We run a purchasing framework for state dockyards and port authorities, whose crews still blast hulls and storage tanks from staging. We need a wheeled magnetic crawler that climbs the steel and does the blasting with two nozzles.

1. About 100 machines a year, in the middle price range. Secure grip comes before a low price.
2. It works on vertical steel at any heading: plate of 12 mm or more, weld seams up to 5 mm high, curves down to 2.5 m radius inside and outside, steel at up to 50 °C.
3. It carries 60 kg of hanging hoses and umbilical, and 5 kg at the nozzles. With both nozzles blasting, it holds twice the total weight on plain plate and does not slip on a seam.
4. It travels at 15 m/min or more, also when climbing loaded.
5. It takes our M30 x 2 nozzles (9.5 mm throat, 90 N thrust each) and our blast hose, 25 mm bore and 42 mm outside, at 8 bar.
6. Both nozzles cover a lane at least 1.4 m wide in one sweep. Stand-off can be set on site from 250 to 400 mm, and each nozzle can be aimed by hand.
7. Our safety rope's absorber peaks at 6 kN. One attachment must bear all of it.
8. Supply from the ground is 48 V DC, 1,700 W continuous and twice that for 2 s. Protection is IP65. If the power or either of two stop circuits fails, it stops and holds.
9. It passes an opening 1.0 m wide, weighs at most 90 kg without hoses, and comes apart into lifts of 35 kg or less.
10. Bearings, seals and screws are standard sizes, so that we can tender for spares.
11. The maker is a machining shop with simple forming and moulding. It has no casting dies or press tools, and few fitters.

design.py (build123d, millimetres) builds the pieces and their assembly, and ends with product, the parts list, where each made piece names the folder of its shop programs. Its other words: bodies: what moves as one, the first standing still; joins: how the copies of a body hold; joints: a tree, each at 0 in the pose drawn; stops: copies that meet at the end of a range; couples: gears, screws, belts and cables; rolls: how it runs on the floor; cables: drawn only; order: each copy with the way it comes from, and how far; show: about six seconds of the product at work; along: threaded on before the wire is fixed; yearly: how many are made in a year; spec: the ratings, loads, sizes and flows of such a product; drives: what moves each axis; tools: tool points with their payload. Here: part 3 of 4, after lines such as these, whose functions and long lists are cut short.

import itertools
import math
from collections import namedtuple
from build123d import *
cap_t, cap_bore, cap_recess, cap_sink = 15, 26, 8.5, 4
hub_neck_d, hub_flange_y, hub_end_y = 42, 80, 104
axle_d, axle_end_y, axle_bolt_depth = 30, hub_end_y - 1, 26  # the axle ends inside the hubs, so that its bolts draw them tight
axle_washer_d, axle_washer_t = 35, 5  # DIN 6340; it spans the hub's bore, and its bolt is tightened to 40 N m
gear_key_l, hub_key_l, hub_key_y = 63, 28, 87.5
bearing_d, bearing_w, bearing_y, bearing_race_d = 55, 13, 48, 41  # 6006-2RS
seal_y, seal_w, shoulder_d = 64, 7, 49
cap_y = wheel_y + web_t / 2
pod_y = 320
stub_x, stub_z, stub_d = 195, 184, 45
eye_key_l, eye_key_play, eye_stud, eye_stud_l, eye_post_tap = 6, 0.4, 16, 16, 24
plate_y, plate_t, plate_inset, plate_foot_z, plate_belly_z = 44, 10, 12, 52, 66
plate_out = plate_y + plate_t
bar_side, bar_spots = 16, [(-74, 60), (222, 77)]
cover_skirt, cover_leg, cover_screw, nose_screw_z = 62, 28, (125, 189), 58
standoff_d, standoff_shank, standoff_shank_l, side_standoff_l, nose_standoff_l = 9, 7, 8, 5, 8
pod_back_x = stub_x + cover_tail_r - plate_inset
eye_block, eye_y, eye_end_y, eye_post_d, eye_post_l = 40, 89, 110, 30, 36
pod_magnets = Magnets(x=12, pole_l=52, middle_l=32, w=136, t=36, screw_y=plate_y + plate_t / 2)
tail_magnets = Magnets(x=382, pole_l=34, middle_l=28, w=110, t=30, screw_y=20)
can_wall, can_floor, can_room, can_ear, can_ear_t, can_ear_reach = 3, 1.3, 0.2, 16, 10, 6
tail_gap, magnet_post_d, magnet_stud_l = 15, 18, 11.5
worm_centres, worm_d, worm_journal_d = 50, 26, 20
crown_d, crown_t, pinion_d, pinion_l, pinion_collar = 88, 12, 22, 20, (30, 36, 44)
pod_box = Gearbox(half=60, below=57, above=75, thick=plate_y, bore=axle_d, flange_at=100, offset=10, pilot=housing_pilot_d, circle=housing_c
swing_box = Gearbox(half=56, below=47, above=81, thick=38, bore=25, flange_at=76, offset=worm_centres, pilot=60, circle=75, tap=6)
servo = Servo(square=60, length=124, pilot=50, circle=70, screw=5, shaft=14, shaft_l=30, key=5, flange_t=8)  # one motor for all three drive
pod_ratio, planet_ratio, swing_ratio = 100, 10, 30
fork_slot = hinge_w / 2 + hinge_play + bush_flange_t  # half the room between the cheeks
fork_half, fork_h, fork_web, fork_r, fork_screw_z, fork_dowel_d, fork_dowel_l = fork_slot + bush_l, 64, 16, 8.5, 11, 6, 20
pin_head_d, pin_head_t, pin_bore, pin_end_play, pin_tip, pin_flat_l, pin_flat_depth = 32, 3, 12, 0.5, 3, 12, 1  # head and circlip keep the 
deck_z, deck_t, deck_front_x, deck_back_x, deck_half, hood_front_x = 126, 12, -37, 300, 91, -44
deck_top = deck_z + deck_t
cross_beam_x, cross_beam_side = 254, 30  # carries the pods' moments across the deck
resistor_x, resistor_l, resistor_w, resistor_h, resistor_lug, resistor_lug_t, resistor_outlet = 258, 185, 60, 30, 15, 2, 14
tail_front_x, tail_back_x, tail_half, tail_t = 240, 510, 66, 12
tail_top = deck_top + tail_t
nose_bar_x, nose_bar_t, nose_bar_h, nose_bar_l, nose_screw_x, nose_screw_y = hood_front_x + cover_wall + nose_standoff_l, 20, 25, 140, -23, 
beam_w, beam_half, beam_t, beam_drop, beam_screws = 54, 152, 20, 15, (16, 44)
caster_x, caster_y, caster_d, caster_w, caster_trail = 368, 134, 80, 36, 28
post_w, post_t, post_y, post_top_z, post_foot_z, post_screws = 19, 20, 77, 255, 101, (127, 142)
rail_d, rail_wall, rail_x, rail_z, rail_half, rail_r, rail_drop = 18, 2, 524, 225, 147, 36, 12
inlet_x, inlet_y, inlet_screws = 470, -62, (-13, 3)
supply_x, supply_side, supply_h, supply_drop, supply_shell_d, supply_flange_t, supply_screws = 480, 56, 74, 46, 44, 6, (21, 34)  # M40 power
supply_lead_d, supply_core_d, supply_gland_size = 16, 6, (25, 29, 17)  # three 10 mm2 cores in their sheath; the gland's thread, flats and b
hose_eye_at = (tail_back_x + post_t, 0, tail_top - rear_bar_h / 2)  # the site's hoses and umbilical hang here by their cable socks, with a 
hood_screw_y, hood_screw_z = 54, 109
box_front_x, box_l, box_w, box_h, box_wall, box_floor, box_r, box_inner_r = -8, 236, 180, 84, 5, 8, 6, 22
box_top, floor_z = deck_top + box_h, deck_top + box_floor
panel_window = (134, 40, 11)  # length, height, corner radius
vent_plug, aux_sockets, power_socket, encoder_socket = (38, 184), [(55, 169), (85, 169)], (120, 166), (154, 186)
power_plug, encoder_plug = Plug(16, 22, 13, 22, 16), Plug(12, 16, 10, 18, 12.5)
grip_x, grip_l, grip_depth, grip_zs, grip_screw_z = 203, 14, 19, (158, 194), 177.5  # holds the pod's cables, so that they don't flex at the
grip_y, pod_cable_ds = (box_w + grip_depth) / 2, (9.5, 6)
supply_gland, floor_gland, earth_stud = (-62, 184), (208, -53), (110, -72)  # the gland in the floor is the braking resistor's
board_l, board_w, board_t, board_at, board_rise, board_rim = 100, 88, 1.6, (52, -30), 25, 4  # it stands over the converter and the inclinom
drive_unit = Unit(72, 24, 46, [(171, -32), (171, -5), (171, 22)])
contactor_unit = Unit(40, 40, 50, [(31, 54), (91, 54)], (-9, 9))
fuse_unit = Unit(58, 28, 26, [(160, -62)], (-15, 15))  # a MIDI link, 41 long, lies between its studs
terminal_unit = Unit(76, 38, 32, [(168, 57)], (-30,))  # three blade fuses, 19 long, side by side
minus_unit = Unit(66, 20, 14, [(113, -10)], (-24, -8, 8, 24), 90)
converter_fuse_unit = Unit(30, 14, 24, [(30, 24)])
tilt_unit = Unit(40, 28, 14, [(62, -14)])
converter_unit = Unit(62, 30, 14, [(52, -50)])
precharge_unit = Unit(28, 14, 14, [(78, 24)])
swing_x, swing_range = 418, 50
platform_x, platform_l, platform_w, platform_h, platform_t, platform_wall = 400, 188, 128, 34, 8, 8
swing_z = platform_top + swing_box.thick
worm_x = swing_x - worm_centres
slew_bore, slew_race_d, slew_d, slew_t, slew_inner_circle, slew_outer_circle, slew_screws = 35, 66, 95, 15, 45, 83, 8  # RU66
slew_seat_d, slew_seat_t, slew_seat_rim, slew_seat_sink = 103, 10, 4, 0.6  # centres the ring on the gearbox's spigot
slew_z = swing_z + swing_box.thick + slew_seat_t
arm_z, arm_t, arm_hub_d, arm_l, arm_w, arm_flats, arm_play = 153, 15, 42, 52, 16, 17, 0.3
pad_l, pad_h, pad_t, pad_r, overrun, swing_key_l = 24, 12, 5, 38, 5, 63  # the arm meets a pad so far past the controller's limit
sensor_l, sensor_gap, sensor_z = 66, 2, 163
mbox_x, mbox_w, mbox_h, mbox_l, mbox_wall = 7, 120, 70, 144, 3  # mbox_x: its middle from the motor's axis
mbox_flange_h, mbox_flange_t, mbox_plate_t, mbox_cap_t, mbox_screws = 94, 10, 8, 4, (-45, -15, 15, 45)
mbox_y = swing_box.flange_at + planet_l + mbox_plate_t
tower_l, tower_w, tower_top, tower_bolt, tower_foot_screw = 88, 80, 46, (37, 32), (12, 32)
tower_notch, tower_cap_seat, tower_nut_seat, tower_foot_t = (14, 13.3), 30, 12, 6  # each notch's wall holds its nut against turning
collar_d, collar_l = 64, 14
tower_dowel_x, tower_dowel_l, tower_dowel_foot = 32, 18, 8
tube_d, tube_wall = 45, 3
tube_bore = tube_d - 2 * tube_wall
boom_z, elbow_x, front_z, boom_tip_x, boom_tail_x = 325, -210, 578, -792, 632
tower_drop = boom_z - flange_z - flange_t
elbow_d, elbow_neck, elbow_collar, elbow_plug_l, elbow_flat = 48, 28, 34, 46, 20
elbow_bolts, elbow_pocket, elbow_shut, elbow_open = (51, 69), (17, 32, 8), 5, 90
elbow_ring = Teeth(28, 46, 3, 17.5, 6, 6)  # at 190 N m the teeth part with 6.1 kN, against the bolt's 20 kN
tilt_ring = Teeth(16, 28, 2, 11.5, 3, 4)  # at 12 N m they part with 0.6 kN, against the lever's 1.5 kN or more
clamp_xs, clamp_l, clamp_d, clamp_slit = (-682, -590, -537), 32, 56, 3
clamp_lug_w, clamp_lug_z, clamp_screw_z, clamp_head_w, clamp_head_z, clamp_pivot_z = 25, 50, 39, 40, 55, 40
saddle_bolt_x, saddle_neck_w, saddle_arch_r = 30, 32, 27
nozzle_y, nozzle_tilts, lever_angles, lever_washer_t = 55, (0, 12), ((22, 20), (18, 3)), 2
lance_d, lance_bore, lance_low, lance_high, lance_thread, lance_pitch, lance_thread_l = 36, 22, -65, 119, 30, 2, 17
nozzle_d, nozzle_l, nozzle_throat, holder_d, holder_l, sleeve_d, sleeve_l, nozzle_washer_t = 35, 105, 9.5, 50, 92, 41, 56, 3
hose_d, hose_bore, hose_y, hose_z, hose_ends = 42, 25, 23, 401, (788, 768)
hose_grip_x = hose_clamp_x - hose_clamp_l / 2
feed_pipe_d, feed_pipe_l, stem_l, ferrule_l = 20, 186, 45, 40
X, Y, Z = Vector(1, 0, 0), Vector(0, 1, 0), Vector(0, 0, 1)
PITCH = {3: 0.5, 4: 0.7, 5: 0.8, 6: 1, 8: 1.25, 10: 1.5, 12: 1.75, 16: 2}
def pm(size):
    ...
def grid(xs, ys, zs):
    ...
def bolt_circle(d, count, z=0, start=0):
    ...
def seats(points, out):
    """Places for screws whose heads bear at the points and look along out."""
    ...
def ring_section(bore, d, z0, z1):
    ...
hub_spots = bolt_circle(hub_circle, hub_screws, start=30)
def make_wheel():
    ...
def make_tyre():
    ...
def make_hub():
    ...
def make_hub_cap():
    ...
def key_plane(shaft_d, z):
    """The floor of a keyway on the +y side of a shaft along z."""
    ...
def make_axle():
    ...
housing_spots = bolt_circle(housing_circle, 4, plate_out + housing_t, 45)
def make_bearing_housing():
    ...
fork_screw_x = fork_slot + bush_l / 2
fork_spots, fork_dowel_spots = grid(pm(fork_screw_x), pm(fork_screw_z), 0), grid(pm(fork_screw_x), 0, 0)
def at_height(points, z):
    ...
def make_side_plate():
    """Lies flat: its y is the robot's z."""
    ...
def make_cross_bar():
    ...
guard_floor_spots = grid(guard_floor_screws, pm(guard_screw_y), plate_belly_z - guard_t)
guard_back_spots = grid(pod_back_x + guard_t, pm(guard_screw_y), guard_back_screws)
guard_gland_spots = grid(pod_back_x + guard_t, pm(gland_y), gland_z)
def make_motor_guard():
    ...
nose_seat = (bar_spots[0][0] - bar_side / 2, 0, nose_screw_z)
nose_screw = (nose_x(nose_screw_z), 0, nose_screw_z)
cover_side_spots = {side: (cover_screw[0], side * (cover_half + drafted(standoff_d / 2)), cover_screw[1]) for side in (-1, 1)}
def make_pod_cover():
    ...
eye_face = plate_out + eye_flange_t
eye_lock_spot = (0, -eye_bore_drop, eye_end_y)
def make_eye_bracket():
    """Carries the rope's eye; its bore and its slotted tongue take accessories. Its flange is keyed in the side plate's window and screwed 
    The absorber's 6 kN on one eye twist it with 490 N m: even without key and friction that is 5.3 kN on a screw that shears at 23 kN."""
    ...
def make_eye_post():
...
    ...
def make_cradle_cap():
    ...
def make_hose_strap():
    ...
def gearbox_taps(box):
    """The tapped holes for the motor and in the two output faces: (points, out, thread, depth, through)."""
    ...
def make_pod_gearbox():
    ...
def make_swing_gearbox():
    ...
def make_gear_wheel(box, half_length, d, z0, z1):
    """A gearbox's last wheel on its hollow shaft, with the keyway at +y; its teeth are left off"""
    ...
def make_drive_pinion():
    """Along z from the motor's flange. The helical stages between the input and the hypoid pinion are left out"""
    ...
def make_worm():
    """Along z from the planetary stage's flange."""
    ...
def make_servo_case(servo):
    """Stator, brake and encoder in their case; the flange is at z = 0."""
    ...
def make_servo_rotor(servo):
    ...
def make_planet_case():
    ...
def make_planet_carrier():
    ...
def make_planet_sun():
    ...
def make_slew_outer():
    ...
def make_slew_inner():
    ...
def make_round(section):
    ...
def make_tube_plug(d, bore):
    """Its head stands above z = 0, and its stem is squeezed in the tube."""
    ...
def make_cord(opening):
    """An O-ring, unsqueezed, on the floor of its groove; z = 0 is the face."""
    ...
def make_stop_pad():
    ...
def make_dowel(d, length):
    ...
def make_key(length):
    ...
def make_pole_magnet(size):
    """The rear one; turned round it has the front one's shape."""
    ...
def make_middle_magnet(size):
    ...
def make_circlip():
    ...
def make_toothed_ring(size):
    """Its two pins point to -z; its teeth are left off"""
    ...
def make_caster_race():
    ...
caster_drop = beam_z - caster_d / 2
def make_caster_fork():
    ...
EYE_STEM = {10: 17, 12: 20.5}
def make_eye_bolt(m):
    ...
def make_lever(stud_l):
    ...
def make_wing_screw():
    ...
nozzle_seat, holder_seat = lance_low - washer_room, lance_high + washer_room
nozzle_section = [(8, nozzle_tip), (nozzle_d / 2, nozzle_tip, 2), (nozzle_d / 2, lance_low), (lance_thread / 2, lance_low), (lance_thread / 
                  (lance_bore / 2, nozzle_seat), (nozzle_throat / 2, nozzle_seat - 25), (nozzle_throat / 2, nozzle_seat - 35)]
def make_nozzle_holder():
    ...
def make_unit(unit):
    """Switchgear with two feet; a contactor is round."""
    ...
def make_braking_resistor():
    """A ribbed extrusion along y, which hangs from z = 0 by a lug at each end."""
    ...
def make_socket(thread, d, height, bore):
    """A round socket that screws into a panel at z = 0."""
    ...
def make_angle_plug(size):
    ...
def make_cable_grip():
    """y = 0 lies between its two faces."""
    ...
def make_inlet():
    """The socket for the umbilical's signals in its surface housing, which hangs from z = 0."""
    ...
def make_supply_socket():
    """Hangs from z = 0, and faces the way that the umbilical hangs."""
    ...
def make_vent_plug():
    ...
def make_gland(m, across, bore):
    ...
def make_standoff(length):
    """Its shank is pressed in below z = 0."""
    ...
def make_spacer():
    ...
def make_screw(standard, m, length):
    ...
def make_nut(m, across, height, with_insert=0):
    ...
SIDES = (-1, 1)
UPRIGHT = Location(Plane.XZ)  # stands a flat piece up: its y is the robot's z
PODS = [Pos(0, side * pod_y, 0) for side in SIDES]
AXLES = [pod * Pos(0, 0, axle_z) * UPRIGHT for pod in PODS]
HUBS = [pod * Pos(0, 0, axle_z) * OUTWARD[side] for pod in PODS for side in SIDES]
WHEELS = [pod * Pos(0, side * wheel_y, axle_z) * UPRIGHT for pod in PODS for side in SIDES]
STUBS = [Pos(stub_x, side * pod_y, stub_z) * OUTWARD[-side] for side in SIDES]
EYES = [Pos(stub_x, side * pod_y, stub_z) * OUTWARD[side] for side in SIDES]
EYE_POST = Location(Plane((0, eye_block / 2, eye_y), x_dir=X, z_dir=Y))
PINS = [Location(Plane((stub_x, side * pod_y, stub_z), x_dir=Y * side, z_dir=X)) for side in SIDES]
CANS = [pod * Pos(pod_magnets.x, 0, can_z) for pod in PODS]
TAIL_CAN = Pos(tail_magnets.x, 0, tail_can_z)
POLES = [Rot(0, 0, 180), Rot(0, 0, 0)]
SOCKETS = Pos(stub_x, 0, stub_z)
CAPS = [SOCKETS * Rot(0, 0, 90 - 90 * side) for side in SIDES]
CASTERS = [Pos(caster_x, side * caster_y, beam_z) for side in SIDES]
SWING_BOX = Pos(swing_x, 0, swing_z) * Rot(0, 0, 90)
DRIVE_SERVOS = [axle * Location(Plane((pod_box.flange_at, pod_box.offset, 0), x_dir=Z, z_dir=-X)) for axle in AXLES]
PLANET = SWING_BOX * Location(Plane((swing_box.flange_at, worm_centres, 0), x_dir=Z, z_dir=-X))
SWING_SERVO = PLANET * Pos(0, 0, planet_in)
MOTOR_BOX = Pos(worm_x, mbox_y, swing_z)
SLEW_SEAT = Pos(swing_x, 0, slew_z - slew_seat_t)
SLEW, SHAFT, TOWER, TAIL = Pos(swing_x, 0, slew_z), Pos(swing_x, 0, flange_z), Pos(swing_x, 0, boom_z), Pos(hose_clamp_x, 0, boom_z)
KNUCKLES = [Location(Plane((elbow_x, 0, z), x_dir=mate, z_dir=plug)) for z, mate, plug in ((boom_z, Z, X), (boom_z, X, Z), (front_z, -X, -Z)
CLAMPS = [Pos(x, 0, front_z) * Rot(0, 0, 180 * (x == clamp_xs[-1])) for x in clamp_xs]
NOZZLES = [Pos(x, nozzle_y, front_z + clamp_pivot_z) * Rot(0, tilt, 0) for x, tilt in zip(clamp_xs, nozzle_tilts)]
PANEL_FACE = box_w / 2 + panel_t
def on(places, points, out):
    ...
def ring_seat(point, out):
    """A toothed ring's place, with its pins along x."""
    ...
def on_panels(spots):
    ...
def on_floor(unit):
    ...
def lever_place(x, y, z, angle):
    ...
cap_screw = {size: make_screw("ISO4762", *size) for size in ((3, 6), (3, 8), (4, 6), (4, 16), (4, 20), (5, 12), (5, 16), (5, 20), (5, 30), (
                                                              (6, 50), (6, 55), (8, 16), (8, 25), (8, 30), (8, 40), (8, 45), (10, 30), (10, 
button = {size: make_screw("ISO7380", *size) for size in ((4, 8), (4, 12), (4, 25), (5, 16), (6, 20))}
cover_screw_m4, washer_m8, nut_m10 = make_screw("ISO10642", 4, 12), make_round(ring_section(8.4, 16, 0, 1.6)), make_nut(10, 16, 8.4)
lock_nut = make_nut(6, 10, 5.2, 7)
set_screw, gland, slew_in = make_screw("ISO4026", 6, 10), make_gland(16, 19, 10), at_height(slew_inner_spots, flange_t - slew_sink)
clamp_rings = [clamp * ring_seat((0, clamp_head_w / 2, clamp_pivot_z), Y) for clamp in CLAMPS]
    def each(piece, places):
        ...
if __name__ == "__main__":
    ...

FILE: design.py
    assembly = Compound(children=[
        *each(make_side_plate(), [pod * Pos(0, y, 0) * UPRIGHT for pod in PODS for y in (-plate_y, plate_out)]),  # Side plate
        *each(make_cross_bar(), [pod * Pos(x, 0, z) for pod in PODS for x, z in bar_spots]),  # Cross bar
        *each(button[6, 20], [seat for pod in PODS for side in SIDES for seat in on([pod], [(x, side * plate_out, z) for x, z in bar_spots], Y * side)]),  # Cross bar screw
        *each(make_pod_gearbox(), AXLES),  # Drive gearbox
        *each(make_gear_wheel(pod_box, bearing_y, crown_d, pinion_d / 2 + 1, pinion_d / 2 + 1 + crown_t), AXLES),  # Drive crown wheel
        *each(make_drive_pinion(), DRIVE_SERVOS),  # Drive pinion
        *each(make_servo_case(servo), DRIVE_SERVOS),  # Drive servo
        *each(make_servo_rotor(servo), DRIVE_SERVOS),  # Drive rotor
        *each(cap_screw[5, 20], on(DRIVE_SERVOS, bolt_circle(servo.circle, 4, -servo.flange_t, 45), -Z)),  # Drive servo screw
        *each(make_axle(), AXLES),  # Axle
        *each(make_key(gear_key_l), [axle * Location(key_plane(axle_d, 0)) for axle in AXLES]),  # Gear key
        *each(make_key(hub_key_l), [hub * Location(key_plane(axle_d, hub_key_y)) for hub in HUBS]),  # Hub key
        *each(make_bearing_housing(), HUBS),  # Bearing housing
        *each(cap_screw[8, 30], on(HUBS, housing_spots, Z)),  # Housing screw
        *each(make_round(ring_section(axle_d, bearing_race_d, bearing_y, bearing_y + bearing_w)), HUBS),  # Bearing inner ring
        *each(make_round(ring_section(bearing_race_d + 0.06, bearing_d, bearing_y, bearing_y + bearing_w)), HUBS),  # Bearing outer ring
        *each(make_round(ring_section(hub_neck_d, bearing_d, seal_y, seal_y + seal_w)), HUBS),  # Shaft seal
        *each(make_hub(), HUBS),  # Hub
        *each(make_round(ring_section(13, axle_washer_d, hub_end_y, hub_end_y + axle_washer_t)), HUBS),  # Axle washer
        *each(make_screw("ISO4017", 12, 25), on(HUBS, [(0, 0, hub_end_y + axle_washer_t)], Z)),  # Axle bolt
        *each(make_wheel(), WHEELS),  # Wheel
        *each(make_tyre(), WHEELS),  # Tyre
        *each(make_hub_cap(), [hub * Pos(0, 0, cap_y) for hub in HUBS]),  # Hub cap
        *each(cap_screw[6, 30], on(HUBS, at_height(hub_spots, cap_y + cap_t - cap_sink), Z)),  # Wheel screw
        *each(make_motor_guard(), PODS),  # Motor guard
        *each(button[4, 8], on(PODS, guard_floor_spots, -Z)),  # Guard floor screw
        *each(button[4, 8], on(PODS, guard_back_spots, X)),  # Guard back screw
        *each(gland, on(PODS, guard_gland_spots, X)),  # Pod gland
        *each(make_nut(16, 22, 5), on(PODS, [(pod_back_x, y, z) for _, y, z in guard_gland_spots], -X) + on([MOTOR_BOX], at_height(mbox_gland_spots, mbox_wall - mbox_h / 2), Z)),  # Gland nut
        *each(make_pod_stub(), STUBS),  # Pod stub
        *each(make_pivot_fork(), STUBS),  # Pivot fork
        *each(make_round(bush_section), [Location(Plane((stub_x + end * fork_slot, side * pod_y, stub_z), z_dir=X * end)) for side in SIDES for end in SIDES]),  # Pivot bush
        *each(make_pivot_pin(), PINS),  # Pivot pin
        *each(make_circlip(), [pin * Pos(0, 0, pin_half) for pin in PINS]),  # Pin circlip
        *each(make_screw("ISO4026", 8, 20), on(STUBS, [(0, 0, pin_flat_depth - pin_r - 20)], -Z)),  # Pin set screw
        *each(make_dowel(fork_dowel_d, fork_dowel_l), [seat for pod in PODS for side in SIDES for seat in on([pod], grid([stub_x + x for x in pm(fork_screw_x)], side * (plate_y - fork_dowel_l / 2), stub_z), Y * side)]),  # Fork dowel
        *each(cap_screw[8, 25], on(STUBS, at_height(fork_spots, plate_out), Z)),  # Stub screw
        *each(cap_screw[8, 30], on(EYES, at_height(fork_spots, eye_face), Z)),  # Eye flange screw
        *each(make_eye_bracket(), EYES),  # Eye bracket
        *each(washer_m8, on(EYES, [eye_lock_spot], Z)),  # Accessory washer
        *each(cap_screw[8, 16], on(EYES, at_height([eye_lock_spot], eye_end_y + 1.6), Z)),  # Accessory screw
        *each(make_eye_post(), [eye * EYE_POST for eye in EYES]),  # Eye post
        *each(make_eye_bolt(12), [eye * EYE_POST * Pos(0, 0, eye_post_l) for eye in EYES]),  # Eye bolt
        *each(make_yoke(), [can * Pos(0, 0, magnet_top) for can in CANS]),  # Magnet yoke
        *each(make_pole_magnet(pod_magnets), [can * pole for can in CANS for pole in POLES]),  # Magnet
        *each(make_middle_magnet(pod_magnets), CANS),  # Middle magnet
        *each(make_magnet_can(), CANS),  # Magnet can
        *each(make_shim(), [can * Pos(spot) for can, size in (*zip(CANS, [pod_magnets] * 2), (TAIL_CAN, tail_magnets)) for spot in ear_spots(size)]),  # Magnet shim
        *each(cap_screw[6, 25], on(CANS, ear_spots(pod_magnets, -can_ear_t), -Z) + on([TAIL_CAN], ear_spots(tail_magnets, -can_ear_t), -Z)),  # Can screw
        *each(make_standoff(nose_standoff_l), on(PODS, [nose_seat], -X) + seats(grid(nose_bar_x, pm(hood_screw_y), hood_screw_z), -X)),  # Nose spacer
        *each(make_standoff(side_standoff_l), [seat for pod in PODS for side in SIDES for seat in on([pod], [(cover_screw[0], side * plate_out, cover_screw[1])], Y * side)]),  # Cover spacer
        *each(make_pod_cover(), PODS),  # Pod cover
        *each(cover_screw_m4, on(PODS, [nose_screw], -X)),  # Pod nose screw
        *each(cover_screw_m4, [seat for pod in PODS for side in SIDES for seat in on([pod], [cover_side_spots[side]], Y * side)]),  # Pod cover screw
        SOCKETS * make_left_knuckle(),  # Left knuckle-1
        SOCKETS * make_right_knuckle(),  # Right knuckle-1
        *each(make_knuckle_cap(), CAPS),  # Knuckle cap
        *each(cap_screw[6, 25], on(CAPS, knuckle_spots, Z)),  # Knuckle screw
        *each(cap_screw[10, 100], seats(stub_bolt_spots, Z)),  # Stub bolt
        *each(nut_m10, seats(at_height(stub_bolt_spots, deck_z), -Z)),  # Stub nut
        *each(cap_screw[10, 45], seats(knuckle_bolt_spots, Z)),  # Knuckle foot bolt
        *each(cap_screw[10, 30], seats(knuckle_front_spots, -Z)),  # Knuckle front bolt
        make_deck(),  # Deck-1
        make_cross_beam(),  # Cross beam-1
        make_nose_bar(),  # Nose bar-1
        *each(cap_screw[6, 25], seats(nose_bar_spots, Z)),  # Nose bar screw
        make_tail_plate(),  # Tail plate-1
        *each(washer_m8, seats(cross_beam_spots + tail_spots, Z)),  # Tail plate washer
        *each(cap_screw[8, 25], seats(at_height(tail_spots, tail_top + 1.6), Z)),  # Tail plate screw
        *each(cap_screw[8, 40], seats(at_height(cross_beam_spots, tail_top + 1.6), Z)),  # Cross beam screw
        make_caster_beam(),  # Caster beam-1
        *each(make_round(ring_section(8.4, 20, 0, beam_drop)), seats(at_height(beam_spots, deck_top), -Z)),  # Beam spacer
        *each(cap_screw[8, 45], seats(beam_spots, -Z)),  # Beam screw
        *each(make_caster_race(), CASTERS),  # Caster race
        *each(make_caster_fork(), CASTERS),  # Caster fork
        *each(make_round([(6.03, -caster_w / 2), (caster_d / 2, -caster_w / 2, 4), (caster_d / 2, caster_w / 2, 4), (6.03, caster_w / 2)]), [caster * Pos(caster_trail, 0, -caster_drop) * UPRIGHT for caster in CASTERS]),  # Caster wheel
        *each(make_magnet_post(), seats(at_height(magnet_post_spots, deck_top - magnet_post_l), Z)),  # Magnet post
        TAIL_CAN * Pos(0, 0, magnet_top) * make_tail_yoke(),  # Tail yoke-1
        *each(make_pole_magnet(tail_magnets), [TAIL_CAN * pole for pole in POLES]),  # Tail magnet
        TAIL_CAN * make_middle_magnet(tail_magnets),  # Tail middle magnet-1
        TAIL_CAN * make_tail_can(),  # Tail can-1
        Pos(resistor_x, 0, deck_z - cross_beam_side) * make_braking_resistor(),  # Braking resistor-1
        *each(cap_screw[5, 12], seats(at_height(resistor_spots, deck_z - cross_beam_side - resistor_lug_t), -Z)),  # Resistor screw
        make_rear_bar(),  # Rear bar-1
        *each(cap_screw[6, 30], seats(rear_bar_spots, X)),  # Rear bar screw
        Location(Plane(hose_eye_at, x_dir=Y, z_dir=X)) * make_eye_bolt(10),  # Hose eye-1
        Pos(0, -post_y, 0) * make_left_post(),  # Left post-1
        Pos(0, post_y, 0) * make_right_post(),  # Right post-1
        *each(cap_screw[6, 30], [seat for side in SIDES for seat in seats(grid(tail_back_x + post_t / 2, side * (post_y + post_t - 5), post_screws), Y * side)]),  # Post screw
        Pos(rail_x, 0, rail_z) * make_rear_rail(),  # Rear rail-1

        *each(cap_screw[5, 30], seats(grid(tail_back_x - 1, pm(post_y + post_t / 2), rail_z), -X)),  # Rail bolt
        *each(make_nut(5, 8, 4.7), seats(grid(rail_x + rail_d / 2, pm(post_y + post_t / 2), rail_z), X)),  # Rail nut
        *each(make_tube_plug(rail_d, rail_d - 2 * rail_wall), seats(grid(rail_x, pm(rail_half), rail_z - rail_r - rail_drop), -Z)),  # Rail plug
        Pos(inlet_x, inlet_y, deck_top) * make_inlet(),  # Umbilical socket-1
        *each(cap_screw[5, 35], seats(inlet_spots, -Z)),  # Umbilical socket screw
        Pos(supply_x, 0, deck_top) * make_supply_socket(),  # Supply socket-1
        *each(cap_screw[5, 16], seats(supply_spots, -Z)),  # Supply socket screw
        make_enclosure(),  # Enclosure-1
        *each(cap_screw[6, 25], seats(box_foot_spots, -Z)),  # Enclosure screw
        *each(make_unit(drive_unit), on_floor(drive_unit)),  # Servo drive
        *each(make_unit(contactor_unit), on_floor(contactor_unit)),  # Contactor
        *each(make_unit(fuse_unit), on_floor(fuse_unit)),  # Fuse
        *each(make_unit(terminal_unit), on_floor(terminal_unit)),  # Terminal block
        *each(make_unit(minus_unit), on_floor(minus_unit)),  # Minus bar
        *each(make_unit(converter_fuse_unit), on_floor(converter_fuse_unit)),  # Converter fuse
        *each(make_unit(tilt_unit), on_floor(tilt_unit)),  # Inclinometer
        *each(make_unit(converter_unit), on_floor(converter_unit)),  # Converter
        *each(make_unit(precharge_unit), on_floor(precharge_unit)),  # Precharge resistor
        *each(cap_screw[3, 8], seats(unit_spots, Z)),  # Switchgear screw
        Pos(*earth_stud, floor_z) * make_round(ring_section(4.3, 9, 0, 1)),  # Earth lug-1
        *each(cap_screw[4, 6], seats([(*earth_stud, floor_z + 1)], Z)),  # Earth lug screw
        *each(make_spacer(), seats(board_spots, Z)),  # Board spacer
        Pos(*board_at, floor_z + board_rise) * make_controller_board(),  # Controller board-1
        *each(cap_screw[3, 6], seats(at_height(board_spots, floor_z + board_rise + board_t), Z)),  # Board screw
        *each(make_cord(panel_window), map(Location, PANEL_SEATS)),  # Panel seal
        *each(make_connector_panel(), [Pos(0, y, 0) * UPRIGHT for y in (-box_w / 2, PANEL_FACE)]),  # Connector panel
        *each(button[4, 12], on_panels(panel_corners)),  # Panel screw
        *each(make_socket(20, 25, 10, 16), on_panels(aux_sockets)),  # Accessory socket
        *each(make_vent_plug(), on_panels([vent_plug])),  # Vent plug
        *each(make_socket(20, 25, 3, power_plug.thread), on_panels([power_socket])),  # Power socket
        *each(make_angle_plug(power_plug), on_panels([power_socket])),  # Power plug
        *each(make_socket(16, 19, 3, encoder_plug.thread), on_panels([encoder_socket])),  # Encoder socket
        *each(make_angle_plug(encoder_plug), on_panels([encoder_socket])),  # Encoder plug
        *each(make_cable_grip(), [Pos(grip_x, side * grip_y, 0) for side in SIDES]),  # Cable grip
        *each(button[4, 25], [seat for side in SIDES for seat in seats([(grip_x, side * (box_w / 2 + grip_depth), grip_screw_z)], Y * side)]),  # Cable grip screw
        *each(gland, seats(box_gland_spots, X)),  # Box gland
        *each(make_gland(*supply_gland_size), seats([supply_gland_spot], X)),  # Supply gland
        *each(gland, seats([floor_gland_spot], -Z)),  # Floor gland
        Location(LID_SEAT) * make_cord(box_room),  # Lid seal-1
        make_lid(),  # Lid-1
        *each(button[5, 16], seats(lid_spots, Z)),  # Lid screw
        make_control_cover(),  # Control cover-1
        *each(make_screw("ISO10642", 4, 8), seats(hood_top_spots, Z)),  # Cover top screw
        *each(cover_screw_m4, seats(hood_front_spots, -X)),  # Cover front screw
        make_platform(),  # Platform-1
        *each(cap_screw[8, 45], seats(platform_spots, Z)),  # Platform screw
        Pos(swing_x, 0, tail_top) * make_stop_plate(),  # Stop plate-1
        *each(make_stop_pad(), [Pos(swing_x, 0, arm_z + pad_h / 2) * Location(pad_seat(side)) for side in SIDES]),  # Stop pad
        *each(cap_screw[8, 25], seats(stop_plate_spots, -Z)),  # Stop plate screw
        *each(make_round([(0, 0), (6, 0, 0.5), (6, sensor_l, 0.5), (0, sensor_l)]), seats([(swing_x - arm_l - sensor_gap, 0, sensor_z)], -X)),  # Home sensor
        *each(make_nut(12, 17, 4), seats([(platform_x - platform_l / 2, 0, sensor_z)], -X)),  # Sensor nut
        SWING_BOX * make_swing_gearbox(),  # Swing gearbox-1
        *each(cap_screw[6, 20], seats(gearbox_foot_spots, -Z)),  # Gearbox screw
        Pos(swing_x, 0, swing_z) * make_gear_wheel(swing_box, swing_box.thick - 2, 2 * worm_centres - worm_d - 1, -12, 12),  # Swing worm wheel-1
        PLANET * make_worm(),  # Swing worm-1
        PLANET * make_planet_case(),  # Planetary case-1
        PLANET * make_planet_carrier(),  # Planetary carrier-1
        PLANET * make_planet_sun(),  # Planetary sun-1
        SWING_SERVO * make_servo_case(servo),  # Swing servo-1
        SWING_SERVO * make_servo_rotor(servo),  # Swing rotor-1
        *each(cap_screw[5, 90], on([SWING_SERVO], bolt_circle(servo.circle, 4, -servo.flange_t, 45), -Z)),  # Swing servo screw
        MOTOR_BOX * UPRIGHT * make_motor_plate(),  # Motor plate-1
        MOTOR_BOX * make_motor_box(),  # Motor box-1
        *each(make_motor_box_flange(), [MOTOR_BOX * Pos(spot) for spot in grid(0, (mbox_flange_t / 2, mbox_l - mbox_flange_t / 2), mbox_flange_zs)]),  # Motor box flange
        MOTOR_BOX * Pos(0, mbox_l + mbox_cap_t, 0) * UPRIGHT * make_motor_box_cap(),  # Motor box cap-1
        *each(cap_screw[5, 16], on([MOTOR_BOX], [(x, -mbox_plate_t, z) for x, z in mbox_pattern], -Y)),  # Motor plate screw
        *each(cap_screw[5, 12], on([MOTOR_BOX], [(x, mbox_l + mbox_cap_t, z) for x, z in mbox_pattern], Y)),  # Motor cap screw
        *each(gland, on([MOTOR_BOX], mbox_gland_spots, -Z)),  # Motor gland
        SLEW_SEAT * make_slewing_seat(),  # Slewing seat-1
        *each(make_screw("ISO10642", 6, 20), on([SLEW_SEAT], at_height(slew_seat_spots, slew_seat_t - slew_seat_sink), Z)),  # Slewing seat screw
        SLEW * make_slew_outer(),  # Slewing outer ring-1
        SLEW * make_slew_inner(),  # Slewing inner ring-1
        *each(cap_screw[4, 20], on([SLEW], bolt_circle(slew_outer_circle, slew_screws, slew_t - 4.4, 22.5), Z)),  # Slewing ring screw
        SHAFT * make_swing_shaft(),  # Swing shaft-1
        Pos(swing_x, 0, 0) * Location(key_plane(swing_box.bore, swing_z)) * make_key(swing_key_l),  # Swing key-1
        *each(cap_screw[4, 16], on([SHAFT], slew_in, Z)),  # Flange screw
        Pos(swing_x, 0, arm_z) * make_stop_arm(),  # Stop arm-1
        Pos(swing_x, 0, arm_z - 2) * make_round(ring_section(8.4, 24, 0, 2)),  # Stop arm washer-1
        *each(cap_screw[8, 16], seats([(swing_x, 0, arm_z - 2)], -Z)),  # Stop arm screw
        TOWER * make_tower_base(),  # Tower base-1
        TOWER * Pos(tower_dowel_x, 0, -tower_drop - tower_dowel_foot) * make_dowel(8, tower_dowel_l),  # Tower dowel-1
        *each(cap_screw[6, 16], on([TOWER], tower_foot_spots, Z)),  # Tower foot screw
        TOWER * make_tower_cap(),  # Tower cap-1
        *each(cap_screw[6, 50], on([TOWER], grid(pm(tower_bolt[0]), pm(tower_bolt[1]), tower_cap_seat), Z)),  # Tower bolt
        *each(lock_nut, on([TOWER], grid(pm(tower_bolt[0]), pm(tower_bolt[1]), -tower_nut_seat), -Z)),  # Tower nut
        TOWER * Location(Plane.YZ.offset(-tower_l / 2 - collar_l)) * make_boom_collar(),  # Boom collar-1
        *each(set_screw, on([TOWER], [(-(tower_l + collar_l) / 2, 0, -tube_d / 2 - 10)], -Z)),  # Collar screw
        KNUCKLES[0] * Pos(0, 0, elbow_collar) * make_lower_tube(),  # Lower tube-1
        KNUCKLES[1] * Pos(0, 0, elbow_collar) * make_riser_tube(),  # Riser tube-1
        KNUCKLES[3] * Pos(0, 0, elbow_collar) * make_front_tube(),  # Front tube-1
        *each(make_elbow_knuckle(), KNUCKLES),  # Elbow knuckle
        *each(cap_screw[6, 55], on(KNUCKLES, grid(-tube_d / 2, 0, elbow_bolts), -X)),  # Tube bolt
        *each(lock_nut, on(KNUCKLES, grid(tube_d / 2, 0, elbow_bolts), X)),  # Tube nut
        *each(make_toothed_ring(elbow_ring), [knuckle * ring_seat((0, -elbow_face, 0), Y) for knuckle in KNUCKLES]),  # Elbow ring
        *each(cap_screw[10, 35], seats(grid(elbow_x, -elbow_seat, (boom_z, front_z)), -Y)),  # Elbow bolt
        *each(nut_m10, [Location(Plane(spot, x_dir=X, z_dir=Y)) for spot in grid(elbow_x, elbow_seat, (boom_z, front_z))]),  # Elbow nut
        *each(make_tube_plug(tube_d, tube_bore), seats([(boom_tail_x, 0, boom_z)], X) + seats([(boom_tip_x, 0, front_z)], -X)),  # End plug
        *each(make_cross_clamp(), CLAMPS),  # Cross clamp
        *each(make_lever(25), [lever_place(x, -clamp_lug_w / 2, -clamp_screw_z, angle) for x, angle in zip(clamp_xs, lever_angles[1])]),  # Roll lever
        *each(make_lever(50), [lever_place(x, -clamp_head_w / 2 - lever_washer_t, clamp_pivot_z, angle) for x, angle in zip(clamp_xs, lever_angles[0])]),  # Tilt lever
        *each(make_round(ring_section(8.4, 15, 0, lever_washer_t)), seats(grid(clamp_xs[:2], -clamp_head_w / 2, front_z + clamp_pivot_z), -Y)),  # Tilt lever washer
        *each(cap_screw[8, 25], on(CLAMPS[2:], [(0, -clamp_lug_w / 2, -clamp_screw_z)], -Y)),  # Spare clamp screw
        *each(make_toothed_ring(tilt_ring), clamp_rings[:2] + [nozzle * ring_seat((0, -saddle_back, 0), -Y) for nozzle in NOZZLES] + clamp_rings[2:]),  # Tilt ring
        *each(make_nozzle_saddle(), NOZZLES),  # Nozzle saddle
        *each(make_saddle_cap(), NOZZLES),  # Saddle cap
        *each(cap_screw[6, 50], on(NOZZLES, grid(pm(saddle_bolt_x), -saddle_face, 0), -Y)),  # Saddle bolt
        *each(lock_nut, on(NOZZLES, grid(pm(saddle_bolt_x), saddle_face, 0), Y)),  # Saddle nut
        *each(make_lance(), NOZZLES),  # Lance
        *each(make_round(nozzle_section), NOZZLES),  # Nozzle
        *each(make_round(ring_section(lance_bore, lance_thread - 1, 0, nozzle_washer_t)), on(NOZZLES, grid(0, 0, (nozzle_seat, holder_seat - nozzle_washer_t)), Z)),  # Nozzle washer
        *each(make_nozzle_holder(), NOZZLES),  # Nozzle holder
        NOZZLES[0] * make_round(ring_section(lance_d - 1, sleeve_d, lance_high - sleeve_l, lance_high)),  # Guard sleeve-1
        TAIL * make_hose_cradle(),  # Hose cradle-1
        TAIL * make_cradle_cap(),  # Cradle cap-1
        *each(cap_screw[6, 35], on([TAIL], tail_bolt_spots, -Z)),  # Cradle screw
        *each(cap_screw[6, 12], on([TAIL], earth_spots, -X)),  # Earth screw
        TAIL * make_hose_strap(),  # Hose strap-1
        *each(make_wing_screw(), [TAIL * Pos(spot) for spot in wing_spots]),  # Wing screw
        Location(Plane((hose_grip_x, -hose_y, hose_z), z_dir=X)) * make_round(ring_section(hose_bore, hose_d, 0, hose_ends[0] - hose_grip_x)),  # Left hose end-1
        Location(Plane((hose_grip_x, hose_y, hose_z), z_dir=X)) * make_round(ring_section(hose_bore, hose_d, 0, hose_ends[1] - hose_grip_x)),  # Right hose end-1
        Location(Plane((hose_ends[0], -hose_y, hose_z), z_dir=X)) * make_round([(10, -stem_l), (hose_bore / 2 + 0.4, -stem_l, 1.5), (hose_bore / 2 + 0.4, 0), (feed_pipe_d / 2, 4), (feed_pipe_d / 2, feed_pipe_l, 1), (8, feed_pipe_l), (8, 0)]),  # Hose stem-1
        Location(Plane((hose_ends[0], -hose_y, hose_z), z_dir=X)) * make_round(ring_section(hose_d - 2, hose_d + 1, -ferrule_l - 1, -1)),  # Hose ferrule-1
    ])


# ================================================================ the product
BLACK, BRIGHT, GREY, BLUE, STEEL = "#262627 anodised aluminium", "anodised aluminium", "#68686a paint", "#1f389c paint", "stainless steel"
DULL, ZINC, BLACK_ZINC, ALU = "#8f8d8a anodised aluminium", "zinc steel", "#222224 zinc steel", "aluminium 6061-T6"


def made(name, finish, material=ALU, **more):
    return {name: {"folder": name.lower().replace(" ", "_"), "material": material, "finish": finish, **more}}


def bought(name, what, finish=STEEL, material="steel", **more):
    return {name: {"bought": what, "finish": finish, "material": material, **more}}


def standard(what, *names, **more):
    """Screws are class 10.9 in zinc flake (12.9 in the slewing ring), and go in with threadlocker unless they are a setting or have a lock nut."""
    return {name: {"bought": what, "finish": ZINC, **more} for name in names}


def thread(d, pitch, z0, z1, male=True):
    return {"male": male, "d": d, "pitch": pitch, "from": [0, 0, z0], "to": [0, 0, z1]}


def taps(points, out, m, depth, through=True, pitch=None):
    return [{"male": False, "d": m, "pitch": pitch or PITCH[m], "from": list(point), "to": list(Vector(point) - out * depth)} for point in points]


def all_taps(groups):
    return [tap for group in groups for tap in taps(*group)]


def batch(name, size, k=0):
    """The k-th lot of that many copies of a piece."""
    return [f"{name}-{k * size + n + 1}" for n in range(size)]


def lots(k, sizes):
    return [copy for name, size in sizes.items() for copy in batch(name, size, k)]


def put(copies, way=None, travel=70, **more):
    step = {"put": [copies] if isinstance(copies, str) else copies, **more}
    return {**step, "from": list(way), "travel": travel} if way else step


def aside(name, steps, way, travel):
    return [{"group": name, "steps": steps}, put("@" + name, way, travel)]


DRIVE_BOX = "three-stage helical-hypoid gearbox, size 050, 100:1, hardened steel gears, taper roller output bearings, 130 N m rated, 260 N m peak, hollow bore 30, 60 mm flange"
SWING_GEARBOX = "double-enveloping servo worm gearbox, 50 mm centres, 30:1, 190 N m rated, 320 N m peak, 500 N m in an emergency stop, hollow bore 25, 60 mm flange"
SERVO = "brushless servo 48 V 400 W 11 A, 1.27 N m, 3000 rpm, 60 mm frame, IP65, with 24 V spring brake of 1.5 N m and absolute encoder"
ENCLOSURE = "die-cast aluminium enclosure 236x180x88 with inner ribs and its lid, IP66, drilled and tapped to order"
PLANETARY = "planetary gearbox 10:1, 60 mm frame"
BALL_BEARING, SLEWING_RING = "sealed ball bearing 6006-2RS 30x55x13", "sealed crossed roller bearing RU66UU 35x95x15"
CASTER, HOSE = "heavy-duty swivel caster 80 x 36, cast polyurethane on a steel core, M16 stem, 300 kg", "antistatic blast hose 25 x 42, 12 bar"

pieces = {
    **made("Wheel", BLACK), **made("Tyre", "black rubber", "rubber NR"), **made("Hub", BLACK_ZINC, "alloy steel 42CrMo4"), **made("Hub cap", "#55555a anodised aluminium"),
    **made("Axle", BLACK_ZINC, "alloy steel 42CrMo4"), **made("Bearing housing", BLACK), **made("Side plate", BLACK), **made("Cross bar", BLACK),
    **made("Motor guard", "black paint", "aluminium 5052-H32"), **made("Pod cover", GREY, "ASA"), **made("Pod stub", BLACK), **made("Eye bracket", BLACK),
    **made("Eye post", BLACK_ZINC, "alloy steel 42CrMo4", threads=[thread(eye_stud, 2, -3, -eye_stud_l), thread(12, 1.75, eye_post_l, eye_post_l - eye_post_tap, False)]),
    **made("Magnet yoke", BLACK_ZINC, "mild steel S235"), **made("Tail yoke", BLACK_ZINC, "mild steel S235"), **made("Magnet can", BLACK), **made("Tail can", BLACK),
    **made("Magnet shim", STEEL, "stainless steel 304"), **made("Left knuckle", DULL), **made("Right knuckle", DULL), **made("Knuckle cap", DULL), **made("Pivot fork", BLACK),
    **made("Pivot pin", STEEL, "stainless steel 304"), **made("Deck", BRIGHT), **made("Cross beam", BLACK), **made("Nose bar", BRIGHT), **made("Caster beam", BLACK),
    **made("Tail plate", BLACK, threads=taps(at_height(magnet_post_spots, tail_top), Z, 10, tail_t)),
    **made("Magnet post", BLACK, threads=[thread(10, 1.5, magnet_post_l + 3, magnet_post_l + magnet_stud_l), thread(6, 1, 0, 18, False)]),
    **made("Rear bar", BLACK), **made("Left post", BLACK), **made("Right post", BLACK), **made("Rear rail", "black paint", "mild steel S235"),
    **made("Connector panel", BLACK), **made("Control cover", GREY, "ASA"), **made("Slewing seat", BRIGHT),
    **made("Controller board", "green plastic", "FR4"), **made("Platform", BLACK, threads=taps([(platform_x - platform_l / 2, 0, sensor_z)], -X, 12, platform_wall + 2, pitch=1)),
    **made("Swing shaft", "nickel", "alloy steel 42CrMo4"), **made("Stop arm", ZINC, "alloy steel 42CrMo4"), **made("Stop plate", BLACK),
    **made("Motor plate", BLACK), **made("Motor box", "black paint"), **made("Motor box flange", "black paint"), **made("Motor box cap", BLACK), **made("Tower base", BLACK), **made("Tower cap", BLACK), **made("Boom collar", BLACK),
    **made("Lower tube", BLACK), **made("Riser tube", BLACK), **made("Front tube", BLACK), **made("Elbow knuckle", BRIGHT, "aluminium 7075-T6"),
    **made("Cross clamp", BLACK), **made("Nozzle saddle", BLACK), **made("Saddle cap", BLACK), **made("Lance", STEEL, "stainless steel 304"),
    **made("Hose cradle", BLACK), **made("Cradle cap", BLACK), **made("Hose strap", BLACK),
    **bought("Enclosure", ENCLOSURE, "black paint", "aluminium", grams=1720, threads=all_taps(enclosure_taps)), **bought("Lid", ENCLOSURE, "black paint", "aluminium", grams=460, threads=taps(*lid_taps)),
    **bought("Drive gearbox", DRIVE_BOX, BLUE, "aluminium", grams=3250, threads=all_taps(gearbox_taps(pod_box))),
    **bought("Drive crown wheel", DRIVE_BOX, grams=900), **bought("Drive pinion", DRIVE_BOX, grams=250),
    **bought("Drive servo", SERVO, "black paint", "aluminium", grams=1300), **bought("Drive rotor", SERVO, grams=400),
    **bought("Swing gearbox", SWING_GEARBOX, BLUE, "aluminium", grams=1600, threads=all_taps(gearbox_taps(swing_box))),
    **bought("Swing worm wheel", SWING_GEARBOX, grams=750), **bought("Swing worm", SWING_GEARBOX, grams=350),
    **bought("Planetary case", PLANETARY, "black paint", grams=600), **bought("Planetary carrier", PLANETARY, grams=250), **bought("Planetary sun", PLANETARY, grams=70),
    **bought("Swing servo", SERVO, "black paint", "aluminium", grams=1300), **bought("Swing rotor", SERVO, grams=400),
    **bought("Bearing inner ring", BALL_BEARING, grams=45), **bought("Bearing outer ring", BALL_BEARING, grams=72),
    **bought("Slewing outer ring", SLEWING_RING, grams=370), **bought("Slewing inner ring", SLEWING_RING, grams=250, threads=taps(at_height(slew_inner_spots, slew_t), Z, 4, slew_t)),
    **bought("Shaft seal", "double-lip shaft seal 42x55x7", "black rubber", "rubber NBR", grams=12),
    **bought("Pivot bush", "flanged bronze bush 25x30x16", "bronze", "bronze", grams=38),
    **bought("Gear key", "parallel key DIN 6885 A 8x7x63"), **bought("Hub key", "parallel key DIN 6885 A 8x7x28"), **bought("Swing key", "parallel key DIN 6885 A 8x7x63"),
    **bought("Axle washer", "hardened heavy washer DIN 6340 13x35x5", BLACK_ZINC), **bought("Stop arm washer", "large washer DIN 9021 8.4x24x2"),
    **bought("Magnet", "NdFeB pole magnet N50H 136x52x36, face tapered 6 deg, epoxy coated, a north and a south to the pair", "black paint", "NdFeB", grams=1763),
    **bought("Middle magnet", "NdFeB block magnet N50H 136x32x36, magnetised through 32, epoxy coated", "black paint", "NdFeB", grams=1175),
    **bought("Tail magnet", "NdFeB pole magnet N50H 110x34x30, face tapered 6 deg, epoxy coated, a north and a south to the pair", "black paint", "NdFeB", grams=790),
    **bought("Tail middle magnet", "NdFeB block magnet N50H 110x28x30, magnetised through 28, epoxy coated", "black paint", "NdFeB", grams=693),
    **bought("Pin circlip", "circlip DIN 471 25x1.2, stainless", material="stainless spring steel 301", flexible=True),
    **bought("Caster race", CASTER, "blackened steel", grams=230, threads=[thread(16, 2, 0, 19)]), **bought("Caster fork", CASTER, "blackened steel", grams=330),
    **bought("Caster wheel", CASTER, "black plastic", "polyurethane", grams=340),
    **bought("Eye bolt", "swivel eye bolt M12, grade 10, rated 0.75 t in any direction", "blackened steel", grams=190, threads=[thread(12, 1.75, 0, -EYE_STEM[12])]),
    **bought("Hose eye", "eye bolt DIN 580 M10", "blackened steel", grams=110, threads=[thread(10, 1.5, 0, -EYE_STEM[10])]),
    **bought("Rail plug", "rubber plug for 18x2 tube", "black rubber", "rubber EPDM", grams=3), **bought("End plug", "rubber plug for 45x3 tube", "black rubber", "rubber EPDM", grams=18),
    **bought("Stop pad", "rubber stop pad 24x12x5, 90 Shore A", "black rubber", "rubber NBR"),
    **bought("Elbow ring", "serrated locking ring 28x46, 72 face teeth, hardened stainless steel, with two pins", material="stainless steel 420"),
    **bought("Tilt ring", "serrated locking ring 16x28, 60 face teeth, hardened and blackened stainless steel, with two pins", "blackened steel", "stainless steel 420"),
    **bought("Nose spacer", "press-in stand-off M4 x 8, stainless", threads=[thread(4, 0.7, nose_standoff_l, -standoff_shank_l, False)]),
    **bought("Cover spacer", "press-in stand-off M4 x 5, stainless", threads=[thread(4, 0.7, side_standoff_l, -standoff_shank_l, False)]),
    **bought("Beam spacer", "aluminium spacer sleeve 8.4x20x15", "aluminium", "aluminium"), **bought("Vent plug", "membrane vent plug M12x1.5, IP68", "black plastic", "PA6", threads=[thread(12, 1.5, 0, -7)]),
    **bought("Earth lug", "ring terminal M4 for 10 mm2", "nickel", "copper"),
    **bought("Lid seal", "O-ring of 2 mm cord, 770 long, 50 Shore A", "black rubber", "rubber NBR"), **bought("Panel seal", "O-ring of 2 mm cord, 345 long", "black rubber", "rubber NBR"),
    **bought("Cable grip", "split cable clamp for two cables, 9.5 and 6 mm", "black plastic", "PA6"), **bought("Supply gland", "cable gland M25x1.5 for 11 to 17 mm, IP68", "black plastic", "PA6", threads=[thread(supply_gland_size[0], 1.5, 0, -8)]),
    **bought("Home sensor", "inductive proximity sensor M12x1, 24 V PNP, 4 mm", "nickel", "brass", grams=30, threads=[thread(12, 1, 0, sensor_l)]),
    **bought("Sensor nut", "sensor lock nut M12x1", "nickel", "brass", threads=[thread(12, 1, 0, 4, False)]),
    **bought("Gland nut", "gland lock nut M16x1.5", "nickel", "brass", threads=[thread(16, 1.5, 0, 5, False)]),
    **bought("Umbilical socket", "keyed signal socket M17, 10 pins 3 A, IP67, in a surface housing with its gland", "black paint", "aluminium", grams=110),
    **bought("Supply socket", "keyed power socket M40, 2 x 70 A and earth, IP67, in an angled surface housing with its M25 gland", "black paint", "aluminium", grams=340),
    **bought("Accessory socket", "keyed round panel socket, 4 pins 3 A, IP67 mated or not", "nickel", "brass", grams=30, threads=[thread(20, 1.5, 0, -7)]),
    **bought("Power socket", "keyed servo power socket IP67, 30 A rated, 60 A peak, with brake pins", "black paint", "brass", threads=[thread(20, 1.5, 0, -7), thread(power_plug.thread, 1, 3, -4, False)]),
    **bought("Power plug", "keyed servo power angle plug IP67, 30 A rated, 60 A peak, with brake pins and a swivelling outlet", "black plastic", "PA6", grams=45, threads=[thread(power_plug.thread, 1, 3, -3)]),
    **bought("Encoder socket", "keyed panel socket M12, 8 pins, IP67", "black paint", "brass", threads=[thread(16, 1.5, 0, -7), thread(encoder_plug.thread, 1, 3, -4, False)]),
    **bought("Encoder plug", "keyed angle plug M12, 8 pins, IP67, with a swivelling outlet", "black plastic", "PA6", grams=20, threads=[thread(encoder_plug.thread, 1, 3, -3)]),
    **bought("Servo drive", "servo drive 48 V, 15 A rated, 30 A peak, CANopen, with safe torque off and brake chopper", "black paint", "aluminium", grams=180),
    **bought("Contactor", "sealed DC contactor 48 V 100 A, coil 24 V 6 W, with mirror contact and M5 studs", "black plastic", "PA6", grams=190),
    **bought("Fuse", "bolt-down holder with a 58 V MIDI fuse, 50 A slow, M5 studs", "black plastic", "PA6", grams=60),
    **bought("Terminal block", "blade fuse block 100 A with a common M5 feed stud and three 58 V fuses, 25 A", "grey plastic", "PA6", grams=100),
    **bought("Minus bar", "bus bar 100 A with four M5 studs on an insulating base", "black plastic", "PA6", grams=55),
    **bought("Converter fuse", "blade fuse holder with a 58 V fuse, 5 A", "black plastic", "PA6", grams=12),
    **bought("Inclinometer", "two-axis inclinometer, CANopen, 24 V", "black plastic", "PA6", grams=35),
    **bought("Converter", "isolated DC converter 48 V to 24 V 100 W", "black paint", "aluminium", grams=80),
    **bought("Braking resistor", "aluminium-housed braking resistor 5 ohm 300 W, IP65, with thermal switch and a four-core lead", "aluminium", "aluminium", grams=600),
    **bought("Precharge resistor", "aluminium-housed resistor 100 ohm 25 W", "aluminium", "aluminium", grams=15),
    **bought("Board spacer", "hexagon spacer M3x25, male and female", "brass", "brass", threads=[thread(3, 0.5, 0, -5), thread(3, 0.5, board_rise, board_rise - 5.5, False)]),
    **bought("Roll lever", "adjustable clamping lever M8x25, stainless", grams=70, threads=[thread(8, 1.25, 0, -25)]),
    **bought("Tilt lever", "adjustable clamping lever M8x50, stainless", grams=80, threads=[thread(8, 1.25, 0, -50)]),
    **bought("Tilt lever washer", "hardened thrust washer 8.4x15x2, stainless", material="stainless steel 420"),
    **bought("Wing screw", "loop-head thumb screw M6x25", "blackened steel", grams=20, threads=[thread(6, 1, 0, -25)]),
    **bought("Nozzle", "venturi blast nozzle, 9.5 mm boron carbide throat, copper-anodised jacket, M30x2", "#e2b8a2 anodised aluminium", "aluminium", grams=230, threads=[thread(lance_thread, lance_pitch, lance_low, nozzle_seat, False)]),
    **bought("Nozzle holder", "nozzle holder for 42 mm blast hose, M30x2, with its four hose screws", "black plastic", "PA6", grams=80, threads=[thread(lance_thread, lance_pitch, lance_high, holder_seat, False)]),
    **bought("Nozzle washer", "nozzle washer 22x29x3", "black rubber", "rubber NR"), **bought("Guard sleeve", "rubber guard sleeve 35x41x56", "black rubber", "rubber NR"),
    **bought("Left hose end", HOSE, "black rubber", "rubber NR"), **bought("Right hose end", HOSE + ", cut short", "black rubber", "rubber NR"),
    **bought("Hose stem", "stainless hose stem 25 mm with a 20 mm tube end", grams=250), **bought("Hose ferrule", "crimp ferrule for 42 mm hose", BLACK_ZINC),
    **standard("GLAND M16", "Pod gland", "Box gland", "Floor gland", "Motor gland", finish="black plastic"),
    **standard("ISO2338 8x18", "Tower dowel"), **standard("ISO2338 6x20", "Fork dowel"), **standard("ISO7089 M8", "Tail plate washer", "Accessory washer"),
    **standard("ISO4017 M12x25", "Axle bolt", finish=BLACK_ZINC), **standard("ISO4026 M6x10", "Collar screw"), **standard("ISO4026 M8x20", "Pin set screw"),
    **standard("ISO4032 M5", "Rail nut"), **standard("ISO7040 M6", "Tower nut", "Tube nut", "Saddle nut"), **standard("ISO4032 M10", "Elbow nut", "Stub nut"),
    **standard("ISO10642 M4x8", "Cover top screw"), **standard("ISO10642 M6x20", "Slewing seat screw"),
    **standard("ISO7380 M4x8", "Guard floor screw", "Guard back screw"), **standard("ISO7380 M4x12", "Panel screw"), **standard("ISO7380 M4x25", "Cable grip screw"),
    **standard("ISO10642 M4x12", "Pod cover screw", "Pod nose screw", "Cover front screw"), **standard("ISO7380 M5x16", "Lid screw"),
    **standard("ISO7380 M6x20", "Cross bar screw", finish=BLACK_ZINC), **standard("ISO4762 M3x6", "Board screw"), **standard("ISO4762 M3x8", "Switchgear screw"),
    **standard("ISO4762 M4x6", "Earth lug screw"), **standard("ISO4762 M4x16", "Flange screw"), **standard("ISO4762 M4x20", "Slewing ring screw"), **standard("ISO4762 M5x12", "Resistor screw", "Motor cap screw"),
    **standard("ISO4762 M5x16", "Supply socket screw", "Motor plate screw"), **standard("ISO4762 M5x20", "Drive servo screw"), **standard("ISO4762 M5x30", "Rail bolt"),
    **standard("ISO4762 M5x35", "Umbilical socket screw"), **standard("ISO4762 M5x90", "Swing servo screw"), **standard("ISO4762 M6x12", "Earth screw"),
    **standard("ISO4762 M6x16", "Tower foot screw"), **standard("ISO4762 M6x20", "Gearbox screw"), **standard("ISO4762 M6x25", "Can screw", "Knuckle screw", "Nose bar screw", "Enclosure screw"),
    **standard("ISO4762 M6x30", "Wheel screw", "Rear bar screw", "Post screw"), **standard("ISO4762 M6x35", "Cradle screw"),
    **standard("ISO4762 M6x50", "Saddle bolt", "Tower bolt"), **standard("ISO4762 M6x55", "Tube bolt"), **standard("ISO4762 M8x16", "Accessory screw", "Stop arm screw"),
    **standard("ISO4762 M8x25", "Tail plate screw", "Stop plate screw", "Spare clamp screw", "Stub screw"), **standard("ISO4762 M8x30", "Housing screw", "Eye flange screw"),
    **standard("ISO4762 M8x40", "Cross beam screw"), **standard("ISO4762 M8x45", "Platform screw", "Beam screw"), **standard("ISO4762 M10x30", "Knuckle front bolt"),

    **standard("ISO4762 M10x35", "Elbow bolt"), **standard("ISO4762 M10x45", "Knuckle foot bolt"), **standard("ISO4762 M10x100", "Stub bolt"),
}

POD = {"Side plate": 2, "Cross bar": 2, "Cross bar screw": 4, "Drive gearbox": 1, "Drive servo": 1, "Drive servo screw": 4, "Bearing housing": 2, "Housing screw": 8, "Bearing outer ring": 2,
       "Shaft seal": 2, "Motor guard": 1, "Guard floor screw": 4, "Guard back screw": 4, "Pod gland": 2, "Gland nut": 2, "Pivot fork": 1, "Pivot bush": 2, "Fork dowel": 4, "Stub screw": 4,
       "Eye flange screw": 4, "Eye bracket": 1, "Accessory washer": 1, "Accessory screw": 1, "Eye post": 1, "Eye bolt": 1, "Magnet yoke": 1, "Magnet": 2, "Middle magnet": 1, "Magnet can": 1,
       "Can screw": 4, "Magnet shim": 4, "Nose spacer": 1, "Cover spacer": 2, "Pod cover": 1, "Pod nose screw": 1, "Pod cover screw": 2}
POD_KNUCKLES = ("Left knuckle-1", "Right knuckle-1")
MAGNET_UNITS = [*[(f"Magnet yoke-{k + 1}", f"Magnet can-{k + 1}", lots(k, {"Magnet": 2, "Middle magnet": 1})) for k in (0, 1)], ("Tail yoke-1", "Tail can-1", lots(0, {"Tail magnet": 2, "Tail middle magnet": 1}))]
WHEEL_SET = {"Axle": 1, "Drive crown wheel": 1, "Gear key": 1, "Hub key": 2, "Bearing inner ring": 2, "Hub": 2, "Axle washer": 2, "Axle bolt": 2, "Wheel": 2, "Tyre": 2, "Hub cap": 2, "Wheel screw": 12}
TUBE_END = {"Elbow knuckle": 1, "Elbow ring": 1, "Tube bolt": 2, "Tube nut": 2}
NOZZLE_SET = {"Nozzle saddle": 1, "Saddle cap": 1, "Saddle bolt": 2, "Saddle nut": 2, "Lance": 1, "Nozzle": 1, "Nozzle washer": 2, "Nozzle holder": 1, "Tilt lever": 1, "Tilt lever washer": 1}
BOOM = {"Swing shaft": 1, "Swing key": 1, "Swing worm wheel": 1, "Slewing inner ring": 1, "Flange screw": 8, "Stop arm": 1, "Stop arm washer": 1, "Stop arm screw": 1, "Tower base": 1,
        "Tower dowel": 1, "Tower foot screw": 4, "Tower cap": 1, "Tower bolt": 4, "Tower nut": 4, "Boom collar": 1, "Collar screw": 1, "Lower tube": 1, "End plug": 1, "Hose cradle": 1, "Cradle cap": 1,
        "Cradle screw": 2, "Earth screw": 2, "Hose strap": 1, "Wing screw": 2, "Left hose end": 1, "Right hose end": 1, "Hose stem": 1, "Hose ferrule": 1}
ELBOW = {"Elbow bolt": 1, "Elbow nut": 1}

bodies = {
    "frame": ["Deck-1"], "boom": lots(0, BOOM) + lots(0, TUBE_END) + lots(0, ELBOW), "swing worm": ["Swing worm-1", "Planetary carrier-1"], "swing rotor": ["Swing rotor-1", "Planetary sun-1"],
    "riser": ["Riser tube-1"] + lots(1, TUBE_END) + lots(2, TUBE_END),
    "front tube": ["Front tube-1", "End plug-2", "Cross clamp-3", "Spare clamp screw-1", "Tilt ring-5"] + lots(3, TUBE_END) + lots(1, ELBOW),
}
joints = [
    {"name": "swing", "type": "hinge", "on": "frame", "moves": "boom", "at": [swing_x, 0, slew_z + slew_t / 2], "axis": [0, 0, 1], "range": [-swing_range, swing_range]},
    {"name": "swing worm", "type": "hinge", "on": "frame", "moves": "swing worm", "at": [worm_x, 0, swing_z], "axis": [0, 1, 0]},
    {"name": "swing rotor", "type": "hinge", "on": "frame", "moves": "swing rotor", "at": [worm_x, mbox_y, swing_z], "axis": [0, 1, 0]},
    {"name": "lower elbow", "type": "hinge", "on": "boom", "moves": "riser", "at": [elbow_x, 0, boom_z], "axis": [0, -1, 0], "range": [-elbow_shut, elbow_open],
     "after": {"upper elbow": elbow_open}, "holds_by": ["Elbow ring-1", "Elbow ring-2"]},
    {"name": "upper elbow", "type": "hinge", "on": "riser", "moves": "front tube", "at": [elbow_x, 0, front_z], "axis": [0, 1, 0], "range": [-elbow_shut, elbow_open],
     "holds_by": ["Elbow ring-3", "Elbow ring-4"]},
]
stops = [{"joint": joint, "at": at, "between": batch("Elbow knuckle", 2, k)} for k, joint in enumerate(("lower elbow", "upper elbow")) for at in (-elbow_shut, elbow_open)]
couples = [{"follows": "swing worm", "drive": "swing", "ratio": swing_ratio, "between": ["Swing worm-1", "Swing worm wheel-1"], "unit": True},
           {"follows": "swing rotor", "drive": "swing worm", "ratio": planet_ratio, "between": ["Planetary sun-1", "Planetary carrier-1"], "unit": True}]
# Swing: 1.27 N m x 10 x 0.94 x 30 x 0.62 = 222 N m, which the drive limits to its gearbox's rating. On a wall the level, stretched boom asks 135 N m, and 15 more to speed up.
#        Both nozzles rolled 17 degrees add 69 N m to one stroke and take it off the other, 165 N m as a mean square; at the ends of all ranges it is 313 N m.
#        A stop is ramped; if the power fails in mid-sweep, the brake puts 345 N m on the wheel.
# Wheels: 1.27 N m x 100 x 0.91 = 115 N m at 30 rpm; climbing with the payload asks 89 N m of each pod, and leaves 27 W of heat in its gearbox. Mounting a 6 mm seam asks 190 N m for a moment.
drives = [{"joint": "swing", "by": ["Swing servo-1", "Swing rotor-1"], "rated": 190, "peak": 320, "speed": 24, "brake": True}]
joins = [["Tower cap-1", "Lower tube-1", "clamp"], ["Cradle cap-1", "Lower tube-1", "clamp"], ["Hose strap-1", "Left hose end-1", "clamp"], ["Hose strap-1", "Right hose end-1", "clamp"],
         ["Hose stem-1", "Left hose end-1", "press"], ["Hose ferrule-1", "Left hose end-1", "crimp"], ["End plug-1", "Lower tube-1", "press"], ["End plug-2", "Front tube-1", "press"], ["Cross clamp-3", "Front tube-1", "clamp"],
         ["Tower dowel-1", "Tower base-1", "press"], ["Guard sleeve-1", "Lance-1", "press"], *[[f"Stop pad-{n}", "Stop plate-1", "glue"] for n in (1, 2)],
         *[[f"Elbow ring-{n}", f"Elbow knuckle-{n}", "press"] for n in (1, 2, 3, 4)], *[[f"Rail plug-{n}", "Rear rail-1", "press"] for n in (1, 2)],
         *[[ring, seat, "press"] for ring, seat in zip(batch("Tilt ring", 5), batch("Cross clamp", 2) + batch("Nozzle saddle", 2) + ["Cross clamp-3"])],
         *[[flange, "Motor box-1", "weld"] for flange in batch("Motor box flange", 4)], *[[magnet, piece, "glue"] for yoke, can, magnets in MAGNET_UNITS for magnet in magnets for piece in (can, yoke)]]
